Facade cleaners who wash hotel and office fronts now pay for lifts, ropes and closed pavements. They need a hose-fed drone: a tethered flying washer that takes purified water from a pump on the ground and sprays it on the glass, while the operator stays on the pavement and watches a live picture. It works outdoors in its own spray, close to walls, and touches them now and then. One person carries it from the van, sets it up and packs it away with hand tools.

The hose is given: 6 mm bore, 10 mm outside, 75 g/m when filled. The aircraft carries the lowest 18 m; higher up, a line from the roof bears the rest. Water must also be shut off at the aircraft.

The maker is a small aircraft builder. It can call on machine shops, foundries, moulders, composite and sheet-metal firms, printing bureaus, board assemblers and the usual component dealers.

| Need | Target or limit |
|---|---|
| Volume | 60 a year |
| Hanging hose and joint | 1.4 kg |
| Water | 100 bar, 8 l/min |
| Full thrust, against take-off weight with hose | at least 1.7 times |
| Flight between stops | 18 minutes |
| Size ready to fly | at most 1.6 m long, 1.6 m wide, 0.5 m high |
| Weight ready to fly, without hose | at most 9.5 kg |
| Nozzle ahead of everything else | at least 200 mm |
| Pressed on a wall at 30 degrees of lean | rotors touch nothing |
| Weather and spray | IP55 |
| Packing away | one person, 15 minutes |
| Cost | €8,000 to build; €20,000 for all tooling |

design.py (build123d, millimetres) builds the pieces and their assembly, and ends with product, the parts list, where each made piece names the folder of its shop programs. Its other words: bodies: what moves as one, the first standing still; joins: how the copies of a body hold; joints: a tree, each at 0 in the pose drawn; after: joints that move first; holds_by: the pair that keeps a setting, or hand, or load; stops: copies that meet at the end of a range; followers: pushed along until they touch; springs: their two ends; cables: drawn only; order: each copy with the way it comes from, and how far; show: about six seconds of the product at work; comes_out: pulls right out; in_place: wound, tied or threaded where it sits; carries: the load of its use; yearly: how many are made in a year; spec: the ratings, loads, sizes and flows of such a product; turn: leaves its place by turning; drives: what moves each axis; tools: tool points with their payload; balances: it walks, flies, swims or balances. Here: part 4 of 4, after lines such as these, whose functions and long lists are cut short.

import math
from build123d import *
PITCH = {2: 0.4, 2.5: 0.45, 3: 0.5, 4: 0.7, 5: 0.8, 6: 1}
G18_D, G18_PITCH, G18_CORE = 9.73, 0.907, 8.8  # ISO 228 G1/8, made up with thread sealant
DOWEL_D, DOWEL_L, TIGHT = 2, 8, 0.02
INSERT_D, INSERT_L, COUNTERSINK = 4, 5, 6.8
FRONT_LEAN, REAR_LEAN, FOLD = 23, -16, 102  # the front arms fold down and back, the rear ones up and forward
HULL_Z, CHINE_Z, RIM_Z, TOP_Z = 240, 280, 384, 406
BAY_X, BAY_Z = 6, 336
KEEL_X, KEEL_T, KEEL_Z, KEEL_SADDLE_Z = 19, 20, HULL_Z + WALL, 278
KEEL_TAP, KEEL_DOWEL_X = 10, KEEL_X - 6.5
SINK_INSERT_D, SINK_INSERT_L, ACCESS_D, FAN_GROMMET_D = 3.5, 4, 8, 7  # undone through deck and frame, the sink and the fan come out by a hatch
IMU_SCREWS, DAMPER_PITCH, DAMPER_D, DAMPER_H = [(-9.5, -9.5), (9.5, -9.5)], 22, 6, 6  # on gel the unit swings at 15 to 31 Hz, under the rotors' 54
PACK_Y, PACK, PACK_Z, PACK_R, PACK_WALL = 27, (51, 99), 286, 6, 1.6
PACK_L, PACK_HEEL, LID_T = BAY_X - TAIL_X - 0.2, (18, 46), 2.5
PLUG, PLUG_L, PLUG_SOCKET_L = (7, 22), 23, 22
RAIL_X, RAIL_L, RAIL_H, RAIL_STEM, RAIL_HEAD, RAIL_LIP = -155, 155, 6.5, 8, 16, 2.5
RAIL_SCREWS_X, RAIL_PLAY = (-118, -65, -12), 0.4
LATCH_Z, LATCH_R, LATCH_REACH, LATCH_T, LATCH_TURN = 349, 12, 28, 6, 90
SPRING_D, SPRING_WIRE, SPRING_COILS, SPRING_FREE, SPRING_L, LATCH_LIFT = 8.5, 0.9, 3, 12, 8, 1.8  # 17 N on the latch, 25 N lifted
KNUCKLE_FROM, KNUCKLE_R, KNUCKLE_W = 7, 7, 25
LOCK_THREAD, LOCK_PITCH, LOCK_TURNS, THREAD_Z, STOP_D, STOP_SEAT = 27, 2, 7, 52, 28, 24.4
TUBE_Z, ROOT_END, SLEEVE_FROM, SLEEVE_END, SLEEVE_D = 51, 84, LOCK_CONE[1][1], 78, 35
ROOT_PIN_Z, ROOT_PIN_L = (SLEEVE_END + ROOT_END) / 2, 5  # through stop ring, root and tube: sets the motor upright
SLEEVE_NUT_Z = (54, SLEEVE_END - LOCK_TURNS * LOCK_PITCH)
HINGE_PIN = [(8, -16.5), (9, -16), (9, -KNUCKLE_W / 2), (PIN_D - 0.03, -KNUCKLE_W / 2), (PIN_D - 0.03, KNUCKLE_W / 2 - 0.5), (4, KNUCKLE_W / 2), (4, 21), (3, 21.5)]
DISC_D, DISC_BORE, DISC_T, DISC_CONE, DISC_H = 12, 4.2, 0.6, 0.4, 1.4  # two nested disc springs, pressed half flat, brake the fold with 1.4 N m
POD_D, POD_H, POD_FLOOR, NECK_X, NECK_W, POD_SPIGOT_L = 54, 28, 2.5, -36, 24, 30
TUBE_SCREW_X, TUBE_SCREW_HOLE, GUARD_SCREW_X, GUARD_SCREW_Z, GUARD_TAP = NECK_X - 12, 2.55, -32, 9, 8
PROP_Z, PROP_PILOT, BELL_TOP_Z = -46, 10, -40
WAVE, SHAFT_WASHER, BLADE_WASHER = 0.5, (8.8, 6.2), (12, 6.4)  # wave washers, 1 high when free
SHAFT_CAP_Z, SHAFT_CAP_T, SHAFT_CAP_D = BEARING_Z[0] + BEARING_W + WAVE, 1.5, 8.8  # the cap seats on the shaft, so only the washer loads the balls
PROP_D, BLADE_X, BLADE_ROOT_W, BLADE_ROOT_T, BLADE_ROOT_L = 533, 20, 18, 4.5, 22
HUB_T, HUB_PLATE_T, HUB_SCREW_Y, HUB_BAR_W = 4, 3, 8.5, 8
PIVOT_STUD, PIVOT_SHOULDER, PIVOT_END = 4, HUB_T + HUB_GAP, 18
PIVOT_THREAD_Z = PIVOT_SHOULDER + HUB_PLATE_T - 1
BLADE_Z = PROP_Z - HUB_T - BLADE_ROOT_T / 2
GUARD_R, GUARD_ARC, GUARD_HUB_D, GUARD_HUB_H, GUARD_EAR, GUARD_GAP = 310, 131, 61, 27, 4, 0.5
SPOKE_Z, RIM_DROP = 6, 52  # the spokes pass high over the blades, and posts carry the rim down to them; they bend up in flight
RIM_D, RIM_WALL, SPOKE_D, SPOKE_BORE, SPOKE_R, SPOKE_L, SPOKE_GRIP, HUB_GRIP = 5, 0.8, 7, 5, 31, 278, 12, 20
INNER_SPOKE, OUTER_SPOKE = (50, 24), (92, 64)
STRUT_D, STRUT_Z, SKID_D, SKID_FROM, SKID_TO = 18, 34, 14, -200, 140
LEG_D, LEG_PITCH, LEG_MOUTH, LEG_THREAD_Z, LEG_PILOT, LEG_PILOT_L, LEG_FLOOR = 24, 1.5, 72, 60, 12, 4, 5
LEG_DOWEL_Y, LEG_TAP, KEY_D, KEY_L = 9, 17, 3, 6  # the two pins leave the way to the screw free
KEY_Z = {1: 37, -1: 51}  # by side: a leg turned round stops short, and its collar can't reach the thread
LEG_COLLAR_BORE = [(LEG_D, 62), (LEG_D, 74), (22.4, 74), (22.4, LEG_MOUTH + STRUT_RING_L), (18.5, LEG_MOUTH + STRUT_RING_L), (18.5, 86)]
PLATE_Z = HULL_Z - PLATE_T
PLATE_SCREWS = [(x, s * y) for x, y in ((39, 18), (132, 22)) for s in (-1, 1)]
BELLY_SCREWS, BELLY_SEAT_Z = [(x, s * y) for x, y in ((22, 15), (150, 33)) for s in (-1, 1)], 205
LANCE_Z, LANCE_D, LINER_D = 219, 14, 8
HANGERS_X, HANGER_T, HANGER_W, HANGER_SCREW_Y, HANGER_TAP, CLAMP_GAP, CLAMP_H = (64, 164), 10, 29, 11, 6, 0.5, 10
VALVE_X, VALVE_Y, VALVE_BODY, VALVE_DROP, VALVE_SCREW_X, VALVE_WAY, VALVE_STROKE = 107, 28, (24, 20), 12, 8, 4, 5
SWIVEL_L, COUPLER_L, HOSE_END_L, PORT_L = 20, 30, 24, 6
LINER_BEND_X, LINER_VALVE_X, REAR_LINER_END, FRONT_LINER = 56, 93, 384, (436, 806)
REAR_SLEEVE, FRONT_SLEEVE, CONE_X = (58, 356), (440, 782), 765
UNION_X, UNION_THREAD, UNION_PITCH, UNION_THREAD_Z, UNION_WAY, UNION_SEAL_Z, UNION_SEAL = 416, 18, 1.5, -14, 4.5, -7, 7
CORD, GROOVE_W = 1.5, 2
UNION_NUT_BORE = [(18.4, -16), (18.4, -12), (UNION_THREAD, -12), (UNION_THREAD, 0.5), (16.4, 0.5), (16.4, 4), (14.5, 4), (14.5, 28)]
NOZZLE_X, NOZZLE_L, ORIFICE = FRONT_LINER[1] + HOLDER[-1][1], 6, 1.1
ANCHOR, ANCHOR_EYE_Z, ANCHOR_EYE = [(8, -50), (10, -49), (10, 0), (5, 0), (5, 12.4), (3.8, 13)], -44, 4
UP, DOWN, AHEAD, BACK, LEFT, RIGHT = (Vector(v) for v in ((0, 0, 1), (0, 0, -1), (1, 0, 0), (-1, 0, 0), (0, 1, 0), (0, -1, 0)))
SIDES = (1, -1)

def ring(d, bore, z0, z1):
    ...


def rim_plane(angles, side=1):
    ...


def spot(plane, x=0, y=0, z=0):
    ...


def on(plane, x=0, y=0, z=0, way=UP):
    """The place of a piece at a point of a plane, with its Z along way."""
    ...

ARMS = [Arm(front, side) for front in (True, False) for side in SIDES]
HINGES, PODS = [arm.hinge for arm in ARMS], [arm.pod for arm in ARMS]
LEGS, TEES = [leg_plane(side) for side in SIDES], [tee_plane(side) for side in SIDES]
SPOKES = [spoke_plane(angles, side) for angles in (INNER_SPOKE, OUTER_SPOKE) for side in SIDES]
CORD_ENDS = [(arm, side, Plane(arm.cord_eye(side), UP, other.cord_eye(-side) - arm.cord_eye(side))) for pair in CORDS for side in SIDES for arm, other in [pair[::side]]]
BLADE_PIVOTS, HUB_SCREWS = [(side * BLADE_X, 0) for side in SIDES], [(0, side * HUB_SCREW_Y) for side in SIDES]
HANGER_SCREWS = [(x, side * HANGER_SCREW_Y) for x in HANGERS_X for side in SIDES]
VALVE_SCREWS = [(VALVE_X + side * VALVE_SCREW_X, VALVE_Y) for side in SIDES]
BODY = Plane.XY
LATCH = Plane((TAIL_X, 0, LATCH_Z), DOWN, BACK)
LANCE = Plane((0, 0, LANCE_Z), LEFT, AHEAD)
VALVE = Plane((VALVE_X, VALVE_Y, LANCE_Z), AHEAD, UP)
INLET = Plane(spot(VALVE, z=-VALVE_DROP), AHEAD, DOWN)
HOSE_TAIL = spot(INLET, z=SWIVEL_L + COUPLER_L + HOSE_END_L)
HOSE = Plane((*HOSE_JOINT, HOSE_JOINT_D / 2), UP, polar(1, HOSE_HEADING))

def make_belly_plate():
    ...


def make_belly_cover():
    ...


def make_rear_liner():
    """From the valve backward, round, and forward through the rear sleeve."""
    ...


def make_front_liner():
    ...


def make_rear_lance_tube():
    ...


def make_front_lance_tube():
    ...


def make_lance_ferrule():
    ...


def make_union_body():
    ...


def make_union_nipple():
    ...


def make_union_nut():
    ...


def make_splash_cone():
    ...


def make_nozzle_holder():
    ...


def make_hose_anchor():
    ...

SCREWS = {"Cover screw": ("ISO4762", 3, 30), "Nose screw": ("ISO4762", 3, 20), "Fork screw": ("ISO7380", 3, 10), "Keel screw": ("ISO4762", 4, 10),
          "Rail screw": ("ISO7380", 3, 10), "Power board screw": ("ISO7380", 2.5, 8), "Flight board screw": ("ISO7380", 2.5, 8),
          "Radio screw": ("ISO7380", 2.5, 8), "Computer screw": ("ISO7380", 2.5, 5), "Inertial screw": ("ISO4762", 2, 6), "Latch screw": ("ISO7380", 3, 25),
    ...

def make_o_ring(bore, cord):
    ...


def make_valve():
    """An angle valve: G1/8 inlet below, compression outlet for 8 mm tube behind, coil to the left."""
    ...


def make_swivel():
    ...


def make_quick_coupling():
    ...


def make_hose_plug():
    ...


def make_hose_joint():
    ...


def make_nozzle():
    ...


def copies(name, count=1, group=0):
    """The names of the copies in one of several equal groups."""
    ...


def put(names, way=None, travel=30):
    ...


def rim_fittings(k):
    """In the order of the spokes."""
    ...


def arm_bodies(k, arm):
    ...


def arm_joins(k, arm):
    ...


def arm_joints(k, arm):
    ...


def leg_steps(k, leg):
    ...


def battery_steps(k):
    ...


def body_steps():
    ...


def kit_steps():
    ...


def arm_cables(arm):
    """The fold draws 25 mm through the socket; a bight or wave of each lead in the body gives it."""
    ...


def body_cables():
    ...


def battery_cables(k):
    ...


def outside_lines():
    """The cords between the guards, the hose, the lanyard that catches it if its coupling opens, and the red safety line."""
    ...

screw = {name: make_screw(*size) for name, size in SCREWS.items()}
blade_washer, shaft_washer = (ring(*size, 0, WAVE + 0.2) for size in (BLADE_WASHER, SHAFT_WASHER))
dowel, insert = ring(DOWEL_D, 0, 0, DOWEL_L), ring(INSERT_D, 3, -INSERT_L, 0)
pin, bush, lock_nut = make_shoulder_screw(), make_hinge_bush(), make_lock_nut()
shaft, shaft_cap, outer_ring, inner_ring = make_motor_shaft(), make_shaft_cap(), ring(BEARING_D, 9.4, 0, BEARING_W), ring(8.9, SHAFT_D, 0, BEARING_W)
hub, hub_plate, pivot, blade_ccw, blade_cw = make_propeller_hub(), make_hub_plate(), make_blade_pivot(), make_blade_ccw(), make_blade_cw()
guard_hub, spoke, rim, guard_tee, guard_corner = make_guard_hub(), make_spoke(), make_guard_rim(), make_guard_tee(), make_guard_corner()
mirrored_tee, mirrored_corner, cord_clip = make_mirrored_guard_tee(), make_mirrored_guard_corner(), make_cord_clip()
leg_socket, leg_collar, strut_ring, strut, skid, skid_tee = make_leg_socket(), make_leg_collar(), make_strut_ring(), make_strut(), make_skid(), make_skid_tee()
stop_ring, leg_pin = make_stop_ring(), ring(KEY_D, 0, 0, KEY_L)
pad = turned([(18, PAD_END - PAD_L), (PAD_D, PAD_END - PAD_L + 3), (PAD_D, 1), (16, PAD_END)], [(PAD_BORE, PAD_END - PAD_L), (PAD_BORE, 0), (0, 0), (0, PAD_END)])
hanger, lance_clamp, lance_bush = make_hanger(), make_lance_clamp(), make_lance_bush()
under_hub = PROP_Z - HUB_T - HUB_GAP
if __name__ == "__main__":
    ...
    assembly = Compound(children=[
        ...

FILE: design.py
        *[on(p, z=SHAFT_CAP_Z - WAVE) * shaft_washer for p in PODS],  # Shaft washer
        *[on(p, z=SHAFT_CAP_Z) * shaft_cap for p in PODS],  # Shaft cap
        *[on(p, z=SHAFT_CAP_Z + SHAFT_CAP_T) * screw["Shaft screw"] for p in PODS],  # Shaft screw
        *[on(p, z=PROP_Z) * hub for p in PODS],  # Propeller hub
        *[on(p, z=under_hub - HUB_PLATE_T) * hub_plate for p in PODS],  # Hub plate
        *[on(p, *q, PROP_Z, DOWN) * pivot for p in PODS for q in BLADE_PIVOTS],  # Blade pivot
        *[on(p, *q, under_hub) * blade_washer for p in PODS for q in BLADE_PIVOTS],  # Blade washer
        *[on(p, *q, under_hub - HUB_PLATE_T, DOWN) * lock_nut for p in PODS for q in BLADE_PIVOTS],  # Blade nut
        *[on(p, *q, under_hub - HUB_PLATE_T, DOWN) * screw["Hub screw"] for p in PODS for q in HUB_SCREWS],  # Hub screw
        *[on(arm.pod, z=BLADE_Z) * place * blade_ccw for arm in ARMS if arm.spin > 0 for place in PolarLocations(BLADE_X, 2)],  # Blade CCW
        *[on(arm.pod, z=BLADE_Z) * place * blade_cw for arm in ARMS if arm.spin < 0 for place in PolarLocations(BLADE_X, 2)],  # Blade CW

        *[on(p) * guard_hub for p in PODS],  # Guard hub
        *[on(p, GUARD_SCREW_X, side * (NECK_W / 2 + GUARD_EAR), GUARD_SCREW_Z, LEFT * side) * screw["Guard screw"] for p in PODS for side in SIDES],  # Guard screw
        *[on(p) * on(plane) * spoke for p in PODS for plane in SPOKES],  # Spoke
        *[on(p) * on(rim_plane(INNER_SPOKE)) * guard_tee for p in PODS],  # Guard tee
        *[on(p) * on(rim_plane(INNER_SPOKE, -1)) * mirrored_tee for p in PODS],  # Mirrored guard tee
        *[on(p) * on(rim_plane(OUTER_SPOKE)) * guard_corner for p in PODS],  # Guard corner
        *[on(p) * on(rim_plane(OUTER_SPOKE, -1)) * mirrored_corner for p in PODS],  # Mirrored guard corner
        *[on(plane) * cord_clip for *_, plane in CORD_ENDS],  # Cord clip
        *[on(p, z=SPOKE_Z - RIM_DROP) * Rot(Z=-GUARD_ARC / 2) * rim for p in PODS],  # Guard rim

        *[on(leg) * leg_socket for leg in LEGS],  # Leg socket
        *[on(leg, z=LEG_FLOOR) * screw["Leg screw"] for leg in LEGS],  # Leg screw
        *[on(leg, 0, LEG_DOWEL_Y, -DOWEL_L / 2) * dowel for leg in LEGS],  # Leg dowel
        *[on(leg, side * LEG_D / 2, 0, z, BACK * side) * leg_pin for leg in LEGS for side, z in KEY_Z.items()],  # Leg pin
        *[on(leg) * leg_collar for leg in LEGS],  # Leg collar
        *[on(leg, z=LEG_MOUTH) * strut_ring for leg in LEGS],  # Strut ring
        *[on(leg, z=STRUT_Z) * strut for leg in LEGS],  # Strut
        *[on(tee) * skid_tee for tee in TEES],  # Skid tee
        *[on(tee, way=AHEAD) * skid for tee in TEES],  # Skid
        *[on(tee, x, way=way) * pad for tee in TEES for x, way in ((SKID_TO, AHEAD), (SKID_FROM, BACK))],  # Skid pad

        on(BODY, z=PLATE_Z) * make_belly_plate(),  # Belly plate-1
        *[on(BODY, *p, PLATE_Z, DOWN) * screw["Plate screw"] for p in PLATE_SCREWS],  # Plate screw
        Location() * make_belly_cover(),  # Belly cover-1
        *[on(BODY, *p, BELLY_SEAT_Z, DOWN) * screw["Belly screw"] for p in BELLY_SCREWS],  # Belly screw
        *[on(BODY, x, 0, LANCE_Z) * hanger for x in HANGERS_X],  # Hanger
        *[on(BODY, x, 0, LANCE_Z) * lance_clamp for x in HANGERS_X],  # Lance clamp
        *[on(BODY, *p, HULL_Z) * screw["Hanger screw"] for p in HANGER_SCREWS + VALVE_SCREWS],  # Hanger screw
        *[on(BODY, *p, LANCE_Z - CLAMP_GAP - CLAMP_H, DOWN) * screw["Clamp screw"] for p in HANGER_SCREWS],  # Clamp screw
        on(BODY, KEEL_X, 0, PLATE_Z) * make_hose_anchor(),  # Hose anchor-1
        on(VALVE) * make_valve(),  # Valve-1
        on(VALVE, 0, -VALVE_STROKE / 2, 0, LEFT) * ring(6.95, 0, 0, 30),  # Valve plunger-1
        on(INLET) * make_swivel(),  # Swivel-1
        on(INLET, z=SWIVEL_L) * make_quick_coupling(),  # Quick coupling-1
        on(INLET, z=SWIVEL_L + COUPLER_L) * make_hose_plug(),  # Hose plug-1
        on(HOSE) * make_hose_joint(),  # Hose joint-1
        on(BODY, z=LANCE_Z) * make_rear_liner(),  # Rear liner-1
        on(LANCE, z=REAR_SLEEVE[0]) * lance_bush,  # Lance bush-1
        on(LANCE) * make_rear_lance_tube(),  # Rear lance tube-1
        on(LANCE, z=UNION_X) * make_lance_ferrule(),  # Lance ferrule-1
        on(LANCE, z=UNION_X) * make_union_body(),  # Union body-1
        on(LANCE, z=UNION_X) * make_union_nipple(),  # Union nipple-1
        on(LANCE, z=UNION_X + UNION_SEAL_Z) * make_o_ring(UNION_SEAL, CORD),  # Union seal-1
        on(LANCE, z=UNION_X) * make_union_nut(),  # Union nut-1
        on(LANCE) * make_front_liner(),  # Front liner-1
        on(LANCE) * make_front_lance_tube(),  # Front lance tube-1
        on(LANCE, z=FRONT_SLEEVE[1], way=DOWN) * lance_bush,  # Lance bush-2
        on(LANCE, z=CONE_X) * make_splash_cone(),  # Splash cone-1
        on(LANCE, z=FRONT_LINER[1]) * make_nozzle_holder(),  # Nozzle holder-1
        on(LANCE, z=NOZZLE_X) * make_nozzle(),  # Nozzle-1
    ])


def made(material, finish, *names):
    return {name: {"folder": name.lower().replace(" ", "_"), "material": material, "finish": finish,
                   **({"threads": THREADS[name]} if name in THREADS else {})} for name in names}


def unit(what, finish, grams, **more):
    return {"bought": what, "finish": finish, "grams": grams, **more}


def thread(male, d, pitch, z0, z1, x=0):
    return {"male": male, "d": d, "pitch": pitch, "from": [x, 0, z0], "to": [x, 0, z1]}


THREADS = {"Arm root": [thread(True, LOCK_THREAD, LOCK_PITCH, SLEEVE_END, THREAD_Z)], "Lock sleeve": [thread(False, LOCK_THREAD, LOCK_PITCH, *SLEEVE_NUT_Z)],
           "Leg socket": [thread(True, LEG_D, LEG_PITCH, LEG_MOUTH, LEG_THREAD_Z)],
           "Leg collar": [thread(False, LEG_D, LEG_PITCH, LEG_COLLAR_BORE[0][1], LEG_COLLAR_BORE[1][1])],
           "Union body": [thread(True, UNION_THREAD, UNION_PITCH, 0, UNION_THREAD_Z)],
           "Union nut": [thread(False, UNION_THREAD, UNION_PITCH, UNION_NUT_BORE[2][1], UNION_NUT_BORE[3][1])],
           "Blade pivot": [thread(True, PIVOT_STUD, PITCH[PIVOT_STUD], PIVOT_END, PIVOT_THREAD_Z)],
           "Hose anchor": [thread(True, 5, PITCH[5], ANCHOR[-1][1], 2)], "Keel": [thread(False, 5, PITCH[5], KEEL_Z, KEEL_Z + KEEL_TAP, KEEL_X)]}
SHELL, BLACK, CARBON, RUBBER = "#34373a plastic", "#222427 anodised", "#151618 anodised", "black rubber"
MOTOR = "frameless outrunner motor 6015, 24 slots 28 poles, 120 rpm/V, 45 V 900 W"
BEARING = "stainless ball bearing 696-2RS C3, 6 x 15 x 5"
DETENT = "stainless press-in ball plunger 6 x 7, 12 N"
SOLENOID = "solenoid valve 2/2 normally shut, G1/8, 150 bar, 12 V 8 W"
INLET_PORT, SPIGOT_PORT = thread(False, G18_D, G18_PITCH, SWIVEL_L, SWIVEL_L - PORT_L - 1.5), thread(True, G18_D, G18_PITCH, 0, -PORT_L)

product = {
    "name": "Hose-fed window-washing quadcopter",
    "yearly": 60,
    "pieces": {
        **made("PA12", SHELL, "Hull", "Top cover", "Nose cover", "Hatch", "Belly cover", "Battery case", "Battery lid", "Front cap", "Rear cap", "Antenna dome"),
        **made("PA12", "#1d1f22 plastic", "Gimbal fork", "Latch", "Arm fairing", "Guard hub", "Guard tee", "Mirrored guard tee", "Guard corner",
               "Mirrored guard corner", "Skid tee", "Splash cone"),
        **made("PA6-GF30", "#3c3f43 plastic", "Blade CCW", "Blade CW"),
        **made("phosphor bronze", "bronze", "Hinge bush"),
        **made("foam", RUBBER, "Top gasket", "Nose gasket", "Hatch gasket", "Sink gasket", "Plug gasket", "Pod gasket", "Socket gasket", "Cell pad", "Swell pad"),
        **made("aluminium 6061-T6", BLACK, "Frame", "Deck", "Keel", "Heat sink", "Battery rail", "Lock sleeve", "Stop ring", "Pod", "Motor base",
               "Leg socket", "Leg collar", "Strut ring", "Hanger", "Lance clamp", "Lance bush", "Lance ferrule", "Union nut"),
        **made("aluminium 7075-T6", BLACK, "Arm socket", "Arm root", "Bell", "Propeller hub", "Hub plate"),
        **made("aluminium 6061-T6", "aluminium", "Belly plate", "Inertial case"),
        **made("aluminium 6061-T6", CARBON, "Guard rim"),
        **made("aluminium 7075-T6", CARBON, "Front tube", "Rear tube", "Strut", "Skid", "Rear lance tube", "Front lance tube"),
        **made("mild steel S235", "#222427 paint", "Rotor yoke"),
        **made("stainless steel 303", "stainless steel", "Shaft cap", "Latch sleeve", "Thrust bush", "Hose anchor"),
        **made("stainless steel 420", "stainless steel", "Motor shaft", "Blade pivot"),
        **made("stainless steel 304", "stainless steel", "Latch spring"),
        **made("stainless steel 316", "stainless steel", "Rear liner", "Front liner", "Union body", "Union nipple", "Nozzle holder"),
        **made("FR4", "green plastic", "Power board", "Flight board", "Inertial board", "Battery board", "Driver board"),
        **{name: {"bought": f"{standard} M{d}x{length} A2"} for name, (standard, d, length) in SCREWS.items()},  # all set with threadlocker
        "Sink insert": {"bought": f"INSERT M2.5x{SINK_INSERT_L}"},
        "Deck nut": {"bought": "CLINCH M3"},
        "Insert": {"bought": f"INSERT M3x{INSERT_L}"},
        "Hinge pin": unit("hardened stainless shoulder screw 5 x 25, M4 x 9", "stainless steel", 6.5,
                          threads=[thread(True, 4, PITCH[4], HINGE_PIN[-1][1], KNUCKLE_W / 2)]),
        "Hinge spring": unit(f"disc spring {DISC_D} x {DISC_BORE} x {DISC_T}", "stainless steel", 0.45, material="stainless spring steel 301", flexible=True),
        "Detent": unit(DETENT, "stainless steel", 0.5),
        "Detent ball": unit(DETENT, "stainless steel", 0.5),
        "Spoke": unit(f"pultruded carbon tube {SPOKE_D} x {SPOKE_BORE}, {SPOKE_L} long", "#151618 plastic", 8.1),
        "Cord clip": unit("cord clip for 1 mm line", "black plastic", 0.3),
        "Hinge nut": {"bought": "ISO10511 M4"},
        "Blade nut": {"bought": "ISO10511 M4"},
        "Cover washer": {"bought": "NYLON M3"},
        "Cap washer": {"bought": "NYLON M2.5"},
        **{name: {"bought": f"ISO2338 {DOWEL_D}x{DOWEL_L}"} for name in ("Socket dowel", "Leg dowel", "Keel dowel")},
        "Root pin": {"bought": f"ISO2338 {DOWEL_D}x{ROOT_PIN_L}", "material": "stainless steel 303"},
        "Leg pin": {"bought": f"ISO2338 {KEY_D}x{KEY_L}", "material": "stainless steel 303"},
        **{name: unit(f"light wave spring washer {d:g} x {bore:g} x 1, 15 N", "stainless steel", 0.1, material="stainless spring steel 301", flexible=True)
           for name, (d, bore) in (("Blade washer", BLADE_WASHER), ("Shaft washer", SHAFT_WASHER))},
        "Bearing outer": unit(BEARING, "stainless steel", 2.6),
        "Bearing inner": unit(BEARING, "stainless steel", 1.3),
        "Union seal": {"bought": f"ORING {UNION_SEAL}x{CORD}"},
        "Stator": unit(MOTOR, "copper", 160),
        "Magnet ring": unit(MOTOR, "nickel", 38),
        "Cells": unit("lithium polymer cell stack 12S 45 V 5.9 Ah with thermistor", "silver plastic", 1160),
        "Battery plug": unit("sealed blade battery connector 60 A, plug", "black plastic", 8),
        "Battery socket": unit("sealed blade battery connector 60 A, socket with a self-aligning insert", "black plastic", 9),
        "Radio": unit("video and control link with dual RTK receiver, 6 MMCX jacks, Ethernet, 5 V 5 W", "aluminium", 35),
        "Compass": unit("compass module, I2C, 3.3 V", "black plastic", 2),
        "Breather": unit("self-adhesive vent membrane 10 mm, IP67", "white plastic", 0.1),
        "Vision computer": unit("vision computer module 12 V 10 W", "aluminium", 40),
        "Fan": unit("fan 30 x 30 x 7, IP68, 12 V 1 W", "black plastic", 8),
        "Sensor set": unit("stereo camera and infrared range sensor module 5 V 1 W", "#08090b plastic", 12),
        "Pilot camera": unit("pilot camera 19 x 19, 5 V 1 W", "#08090b plastic", 10),
        "Beacon": unit("LED beacon 5 V 1 W", "clear", 5),
        "Lamp": unit("flat-top LED lamp 5 mm, 20 mA", "clear", 0.3),
        "Power button": unit("sealed push button 12 mm, IP67", "black plastic", 5),
        "Radio antenna": unit("dipole antenna 2.4 and 5.8 GHz", "brass", 3),
        "Satellite antenna": unit("helical GNSS antenna 26 x 14", "white plastic", 10),
        "Damper": unit(f"self-adhesive gel damper {DAMPER_D} x {DAMPER_H}, 0.2 N/mm", RUBBER, 0.2),
        "Grommet": unit("slit push-in membrane grommet 12 x 9.5", RUBBER, 0.5, material="rubber EPDM"),  # opens round the leads; an XT30 passes the bare hole
        "Fan grommet": unit("slit push-in grommet 7 x 1.5", RUBBER, 0.3, material="rubber EPDM"),
        "Cable liner": unit("slit silicone cable sleeve 12 x 10", RUBBER, 1.7, material="silicone"),
        "Phase pin": unit("insulated feed-through with a 2 mm gilt pin, 25 A", "brass", 0.5),
        "Contact socket": unit("solder-in spring socket for a 2 mm pin, 25 A", "brass", 0.1),
        "Supply plug": unit("keyed right-angle plug with two 2 mm pins, 25 A", "black plastic", 1),
        "Skid pad": unit("rubber end cap for 14 mm tube", RUBBER, 4, material="rubber EPDM"),
        "Valve": unit(SOLENOID, "#222427 paint", 130, threads=[thread(False, G18_D, G18_PITCH, -VALVE_DROP, PORT_L + 1.5 - VALVE_DROP),
                      *[thread(False, 3, PITCH[3], PLATE_Z - LANCE_Z, PLATE_Z - LANCE_Z - HANGER_TAP, side * VALVE_SCREW_X) for side in SIDES]]),
        "Valve plunger": unit(SOLENOID, "stainless steel", 9),
        "Swivel": unit("stainless swivel G1/8, 200 bar", "stainless steel", 26, threads=[SPIGOT_PORT, INLET_PORT]),
        "Quick coupling": unit("stainless quick coupling G1/8, 200 bar", "stainless steel", 45, threads=[SPIGOT_PORT]),
        "Hose plug": unit("stainless quick coupling G1/8, 200 bar", "stainless steel", 22),
        "Hose joint": unit("hose coupling with rubber bumper, 6 mm bore, 200 bar", "#4a2a30 plastic", 60),
        "Nozzle": unit("stainless flat fan nozzle G1/8, 15 degrees, 1.1 mm", "stainless steel", 7, threads=[SPIGOT_PORT]),
    },
    "bodies": {
        "body": ["Hull-1"],
        **{name: members for k, arm in enumerate(ARMS) for name, members in arm_bodies(k, arm).items()},
        "latch": ["Latch-1"],
        **{f"battery {k + 1}": [*[f"{name}-{k + 1}" for name in ("Battery case", "Battery lid", "Cells", "Cell pad", "Swell pad", "Battery board", "Battery plug")],
                                f"Breather-{k + 2}"] for k in range(2)},
        "plunger": ["Valve plunger-1"],
    },
    "joins": [
        *[join for k, arm in enumerate(ARMS) for join in arm_joins(k, arm)],
        *[[c, "Hull-1", "press"] for c in (*copies("Insert", 16), *copies("Sink insert", 4), "Grommet-1")],  # the knurled inserts are melted in
        *[[c, "Deck-1", "press"] for c in copies("Deck nut", 6)], *[[c, "Keel-1", "press"] for c in copies("Keel dowel", 2)],
        *[[f"Cord clip-{n}", rim_fittings(ARMS.index(arm))[2 + (side < 0)], "linked"] for n, (arm, side, _) in enumerate(CORD_ENDS, 1)],
        ["Fan grommet-1", "Heat sink-1", "press"], ["Compass-1", "Hull-1", "glue"],
        *[[c, seat, "glue"] for c, seat in zip(copies("Breather", 3), ("Hull-1", *copies("Battery lid", 2)))],
        *[[c, seat, "glue"] for c, seat in zip(copies("Sensor set", 6), ("Nose cover-1", *["Hull-1"] * 3, "Top cover-1", "Belly cover-1"))],
        ["Beacon-1", "Top cover-1", "glue"], ["Beacon-2", "Belly cover-1", "glue"], ["Pilot camera-1", "Nose cover-1", "glue"],
        ["Power button-1", "Top cover-1", "glue"],  # it comes with its own panel nut and seal
        *[[c, seat, "glue"] for c in copies("Damper", 4) for seat in ("Frame-1", "Inertial case-1")],
        *[[c, "Power board-1", "solder"] for c in copies("Battery socket", 2)],
        *[[f"{a}-{n}", f"{b}-{n}", how] for n in (1, 2) for a, b, how in (
            ("Plug gasket", "Battery socket", "glue"), ("Battery plug", "Battery lid", "glue"),
            ("Battery plug", "Battery board", "solder"), ("Battery lid", "Battery case", "glue"), ("Cells", "Battery case", "glue"), ("Cell pad", "Cells", "glue"),
            ("Swell pad", "Cells", "glue"), ("Battery board", "Cell pad", "glue"), ("Leg dowel", "Leg socket", "press"), ("Strut ring", "Strut", "glue"),
            ("Skid tee", "Strut", "glue"), ("Skid", "Skid tee", "glue"))],
        *[[c, f"{seat}-{k + 1}", "press"] for name, seat in (("Leg pin", "Leg socket"), ("Skid pad", "Skid")) for k in range(2) for c in copies(name, 2, k)],
        *[[c, "Hull-1", "glue"] for c in (*copies("Leg socket", 2), *copies("Battery rail", 2), "Latch sleeve-1")],  # a bead of silicone that only seals
        *[["Rear lance tube-1", c, "clamp"] for c in copies("Lance clamp", 2)],
        ["Rear liner-1", "Valve-1", "crimp"],  # the valve's compression fitting, with nut and cutting ring
        ["Rear liner-1", "Union body-1", "weld"], ["Front liner-1", "Union nipple-1", "weld"],
        ["Front liner-1", "Nozzle holder-1", "weld"],
        ["Lance bush-1", "Rear lance tube-1", "glue"], ["Lance bush-1", "Rear liner-1", "glue"],
        ["Lance ferrule-1", "Rear lance tube-1", "glue"], ["Lance ferrule-1", "Union body-1", "glue"],
        ["Front lance tube-1", "Union nipple-1", "glue"], ["Lance bush-2", "Front lance tube-1", "glue"], ["Splash cone-1", "Front lance tube-1", "glue"],
    ],
    "joints": [
        *[joint for k, arm in enumerate(ARMS) for joint in arm_joints(k, arm)],
        {"name": "latch", "type": "turn-slide", "on": "body", "moves": "latch", "at": LATCH.origin, "axis": BACK,
         "range": {"slide": [0, LATCH_LIFT], "turn": [0, LATCH_TURN]}, "after": {"latch.slide": LATCH_LIFT}, "holds_by": ["Latch-1", "Hull-1"]},
        *[{"name": f"battery {k + 1}", "type": "slide", "on": "body", "moves": f"battery {k + 1}", "at": [RAIL_SCREWS_X[1], side * PACK_Y, BAY_Z - RAIL_H], "axis": BACK,
           "range": [0, PACK_L + PLUG_L], "after": {"latch.slide": LATCH_LIFT, "latch.turn": LATCH_TURN}, "comes_out": True} for k, side in enumerate(SIDES)],
        {"name": "valve", "type": "slide", "on": "body", "moves": "plunger", "at": VALVE.origin, "axis": LEFT, "range": [0, VALVE_STROKE]},
    ],
    "stops": [
        *[{"joint": f"{arm.name} fold", "at": at, "between": [f"Arm root-{k + 1}", f"Arm socket-{k + 1}"]} for k, arm in enumerate(ARMS) for at in (0, FOLD)],
        *[{"joint": f"{arm.name} lock", "at": 0, "between": [f"Lock sleeve-{k + 1}", f"Arm socket-{k + 1}"]} for k, arm in enumerate(ARMS)],
        *[{"joint": f"{arm.name} lock", "at": 360 * LOCK_TURNS, "between": [f"Lock sleeve-{k + 1}", f"Stop ring-{k + 1}"]} for k, arm in enumerate(ARMS)],
        *[{"joint": "latch.turn", "at": at, "between": ["Latch-1", "Hull-1"]} for at in (0, LATCH_TURN)],
        *[{"joint": "latch.slide", "at": at, "between": ["Latch-1", stop]} for at, stop in ((0, "Hull-1"), (LATCH_LIFT, "Latch sleeve-1"))],
        *[{"joint": f"battery {n}", "at": 0, "between": [f"Battery lid-{n}", "Hull-1"]} for n in (1, 2)],
    ],
    "followers": [{"joint": f"{arm.name} detent", "between": [f"Detent ball-{k + 1}", f"Lock sleeve-{k + 1}"], "toward": -1} for k, arm in enumerate(ARMS)],
    "springs": [{"copy": "Latch spring-1", "from": ["latch", spot(LATCH, z=LATCH_T)], "to": ["body", spot(LATCH, z=LATCH_T + SPRING_L)]}],
    "drives": [
        *[{"joint": f"{arm.name} rotor", "by": [f"Stator-{k + 1}", f"Magnet ring-{k + 1}"], "rated": 1.05, "peak": 1.55, "speed": 27600, "brake": False} for k,
          arm in enumerate(ARMS)],
        {"joint": "valve", "by": ["Valve-1", "Valve plunger-1"], "rated": 10, "peak": 15, "speed": 200, "brake": False},
    ],
    # The payload is the hanging hose with its joint: 18 m of braided thermoplastic at 75 g/m filled. Higher up, the line from the roof bears the rest.
    "tools": [{"on": "Hose plug-1", "at": HOSE_TAIL, "payload_kg": 1.4}],
    "balances": True,
    # 45 V, 30 A in hover and 78 A at most: two packs, each through the 50 A fuse and the switch of its battery board, to the power board.
    #   Four outlets of 20 A behind 25 A fuses: a twisted 5 mm twin lead from an XT30 through socket, hinge and tube to each driver board's supply plug.
    #   Each driver board sits on the three pins of its stator and gives them 20 A.
    # 5 V, 3 A, from its own converter and fuse on the power board: flight board, and from there radio, inertial board, compass and the two fused beacons.
    # 12 V, 3 A, from a second converter and fuse: vision computer, fan, and the valve through its transistor, each behind a fuse of its own.
    # A 2 mm CAN lead goes from the flight board to each driver board, which feeds the pod's lamp. Each pack reports to the flight board on a data line.
    # Six coaxial leads go from the radio's jacks through the arms: four to the dipoles and two to the satellite antennas.
    # The six sensor sets and the pilot camera hang on the vision computer.
    # The rotors have no encoders and no brakes. The power button works both packs' switches, which cut the drives. The pump's stop button is on the ground.
    "cables": [*[c for arm in ARMS for c in arm_cables(arm)], *body_cables(), *battery_cables(0), *battery_cables(1), *outside_lines()],
    "order": [*body_steps(), *[step for k, leg in enumerate(LEGS) for step in leg_steps(k, leg)], *kit_steps(), *battery_steps(0), *battery_steps(1),
              *[put(name, BACK) for name in ("Latch-1", "Latch spring-1", "Latch sleeve-1", "Latch screw-1")],
              {"put": copies("Cord clip", len(CORD_ENDS)), "in_place": "opened"}],
    "show": [
        {"light": True, "seconds": 0.5},
        {"move": {f"{arm.name} rotor": 720 for arm in ARMS}, "seconds": 1.5, "steady": True},
        {"move": {"valve": VALVE_STROKE, **{f"{arm.name} rotor": 1440 for arm in ARMS}}, "seconds": 1, "steady": True},
        {"move": {f"{arm.name} rotor": 2880 for arm in ARMS}, "seconds": 2, "steady": True},
        {"move": {"valve": 0, **{f"{arm.name} rotor": 3600 for arm in ARMS}}, "seconds": 1, "steady": True},
    ],
    "carries": [{"on": ["Hose plug-1"], "newtons": 14}, {"on": ["Hose anchor-1"], "newtons": 14}, {"on": ["Nozzle-1"], "newtons": 19, "way": BACK}],
    "spec": {
        "grams": 8700,  # the sum of the pieces, with batteries, guards and washing kit
        "volts": 45, "watts": 1330, "ip": 55, "run_hours": 0.3,
        "loads": [*[{"on": f"Pod-{k + 1}", "newtons": 50, "way": UP, "at": arm.pod.origin} for k, arm in enumerate(ARMS)], {"in": "Front liner-1", "bar": 100}],
        "flows": [{"of": "water", "bar": 100, "in": HOSE_TAIL + UP * 2, "out": spot(LANCE, z=NOZZLE_X + 4),
                   "open": {"valve": VALVE_STROKE}, "shut": {"valve": 0}, "bore": 1}],
    },
}
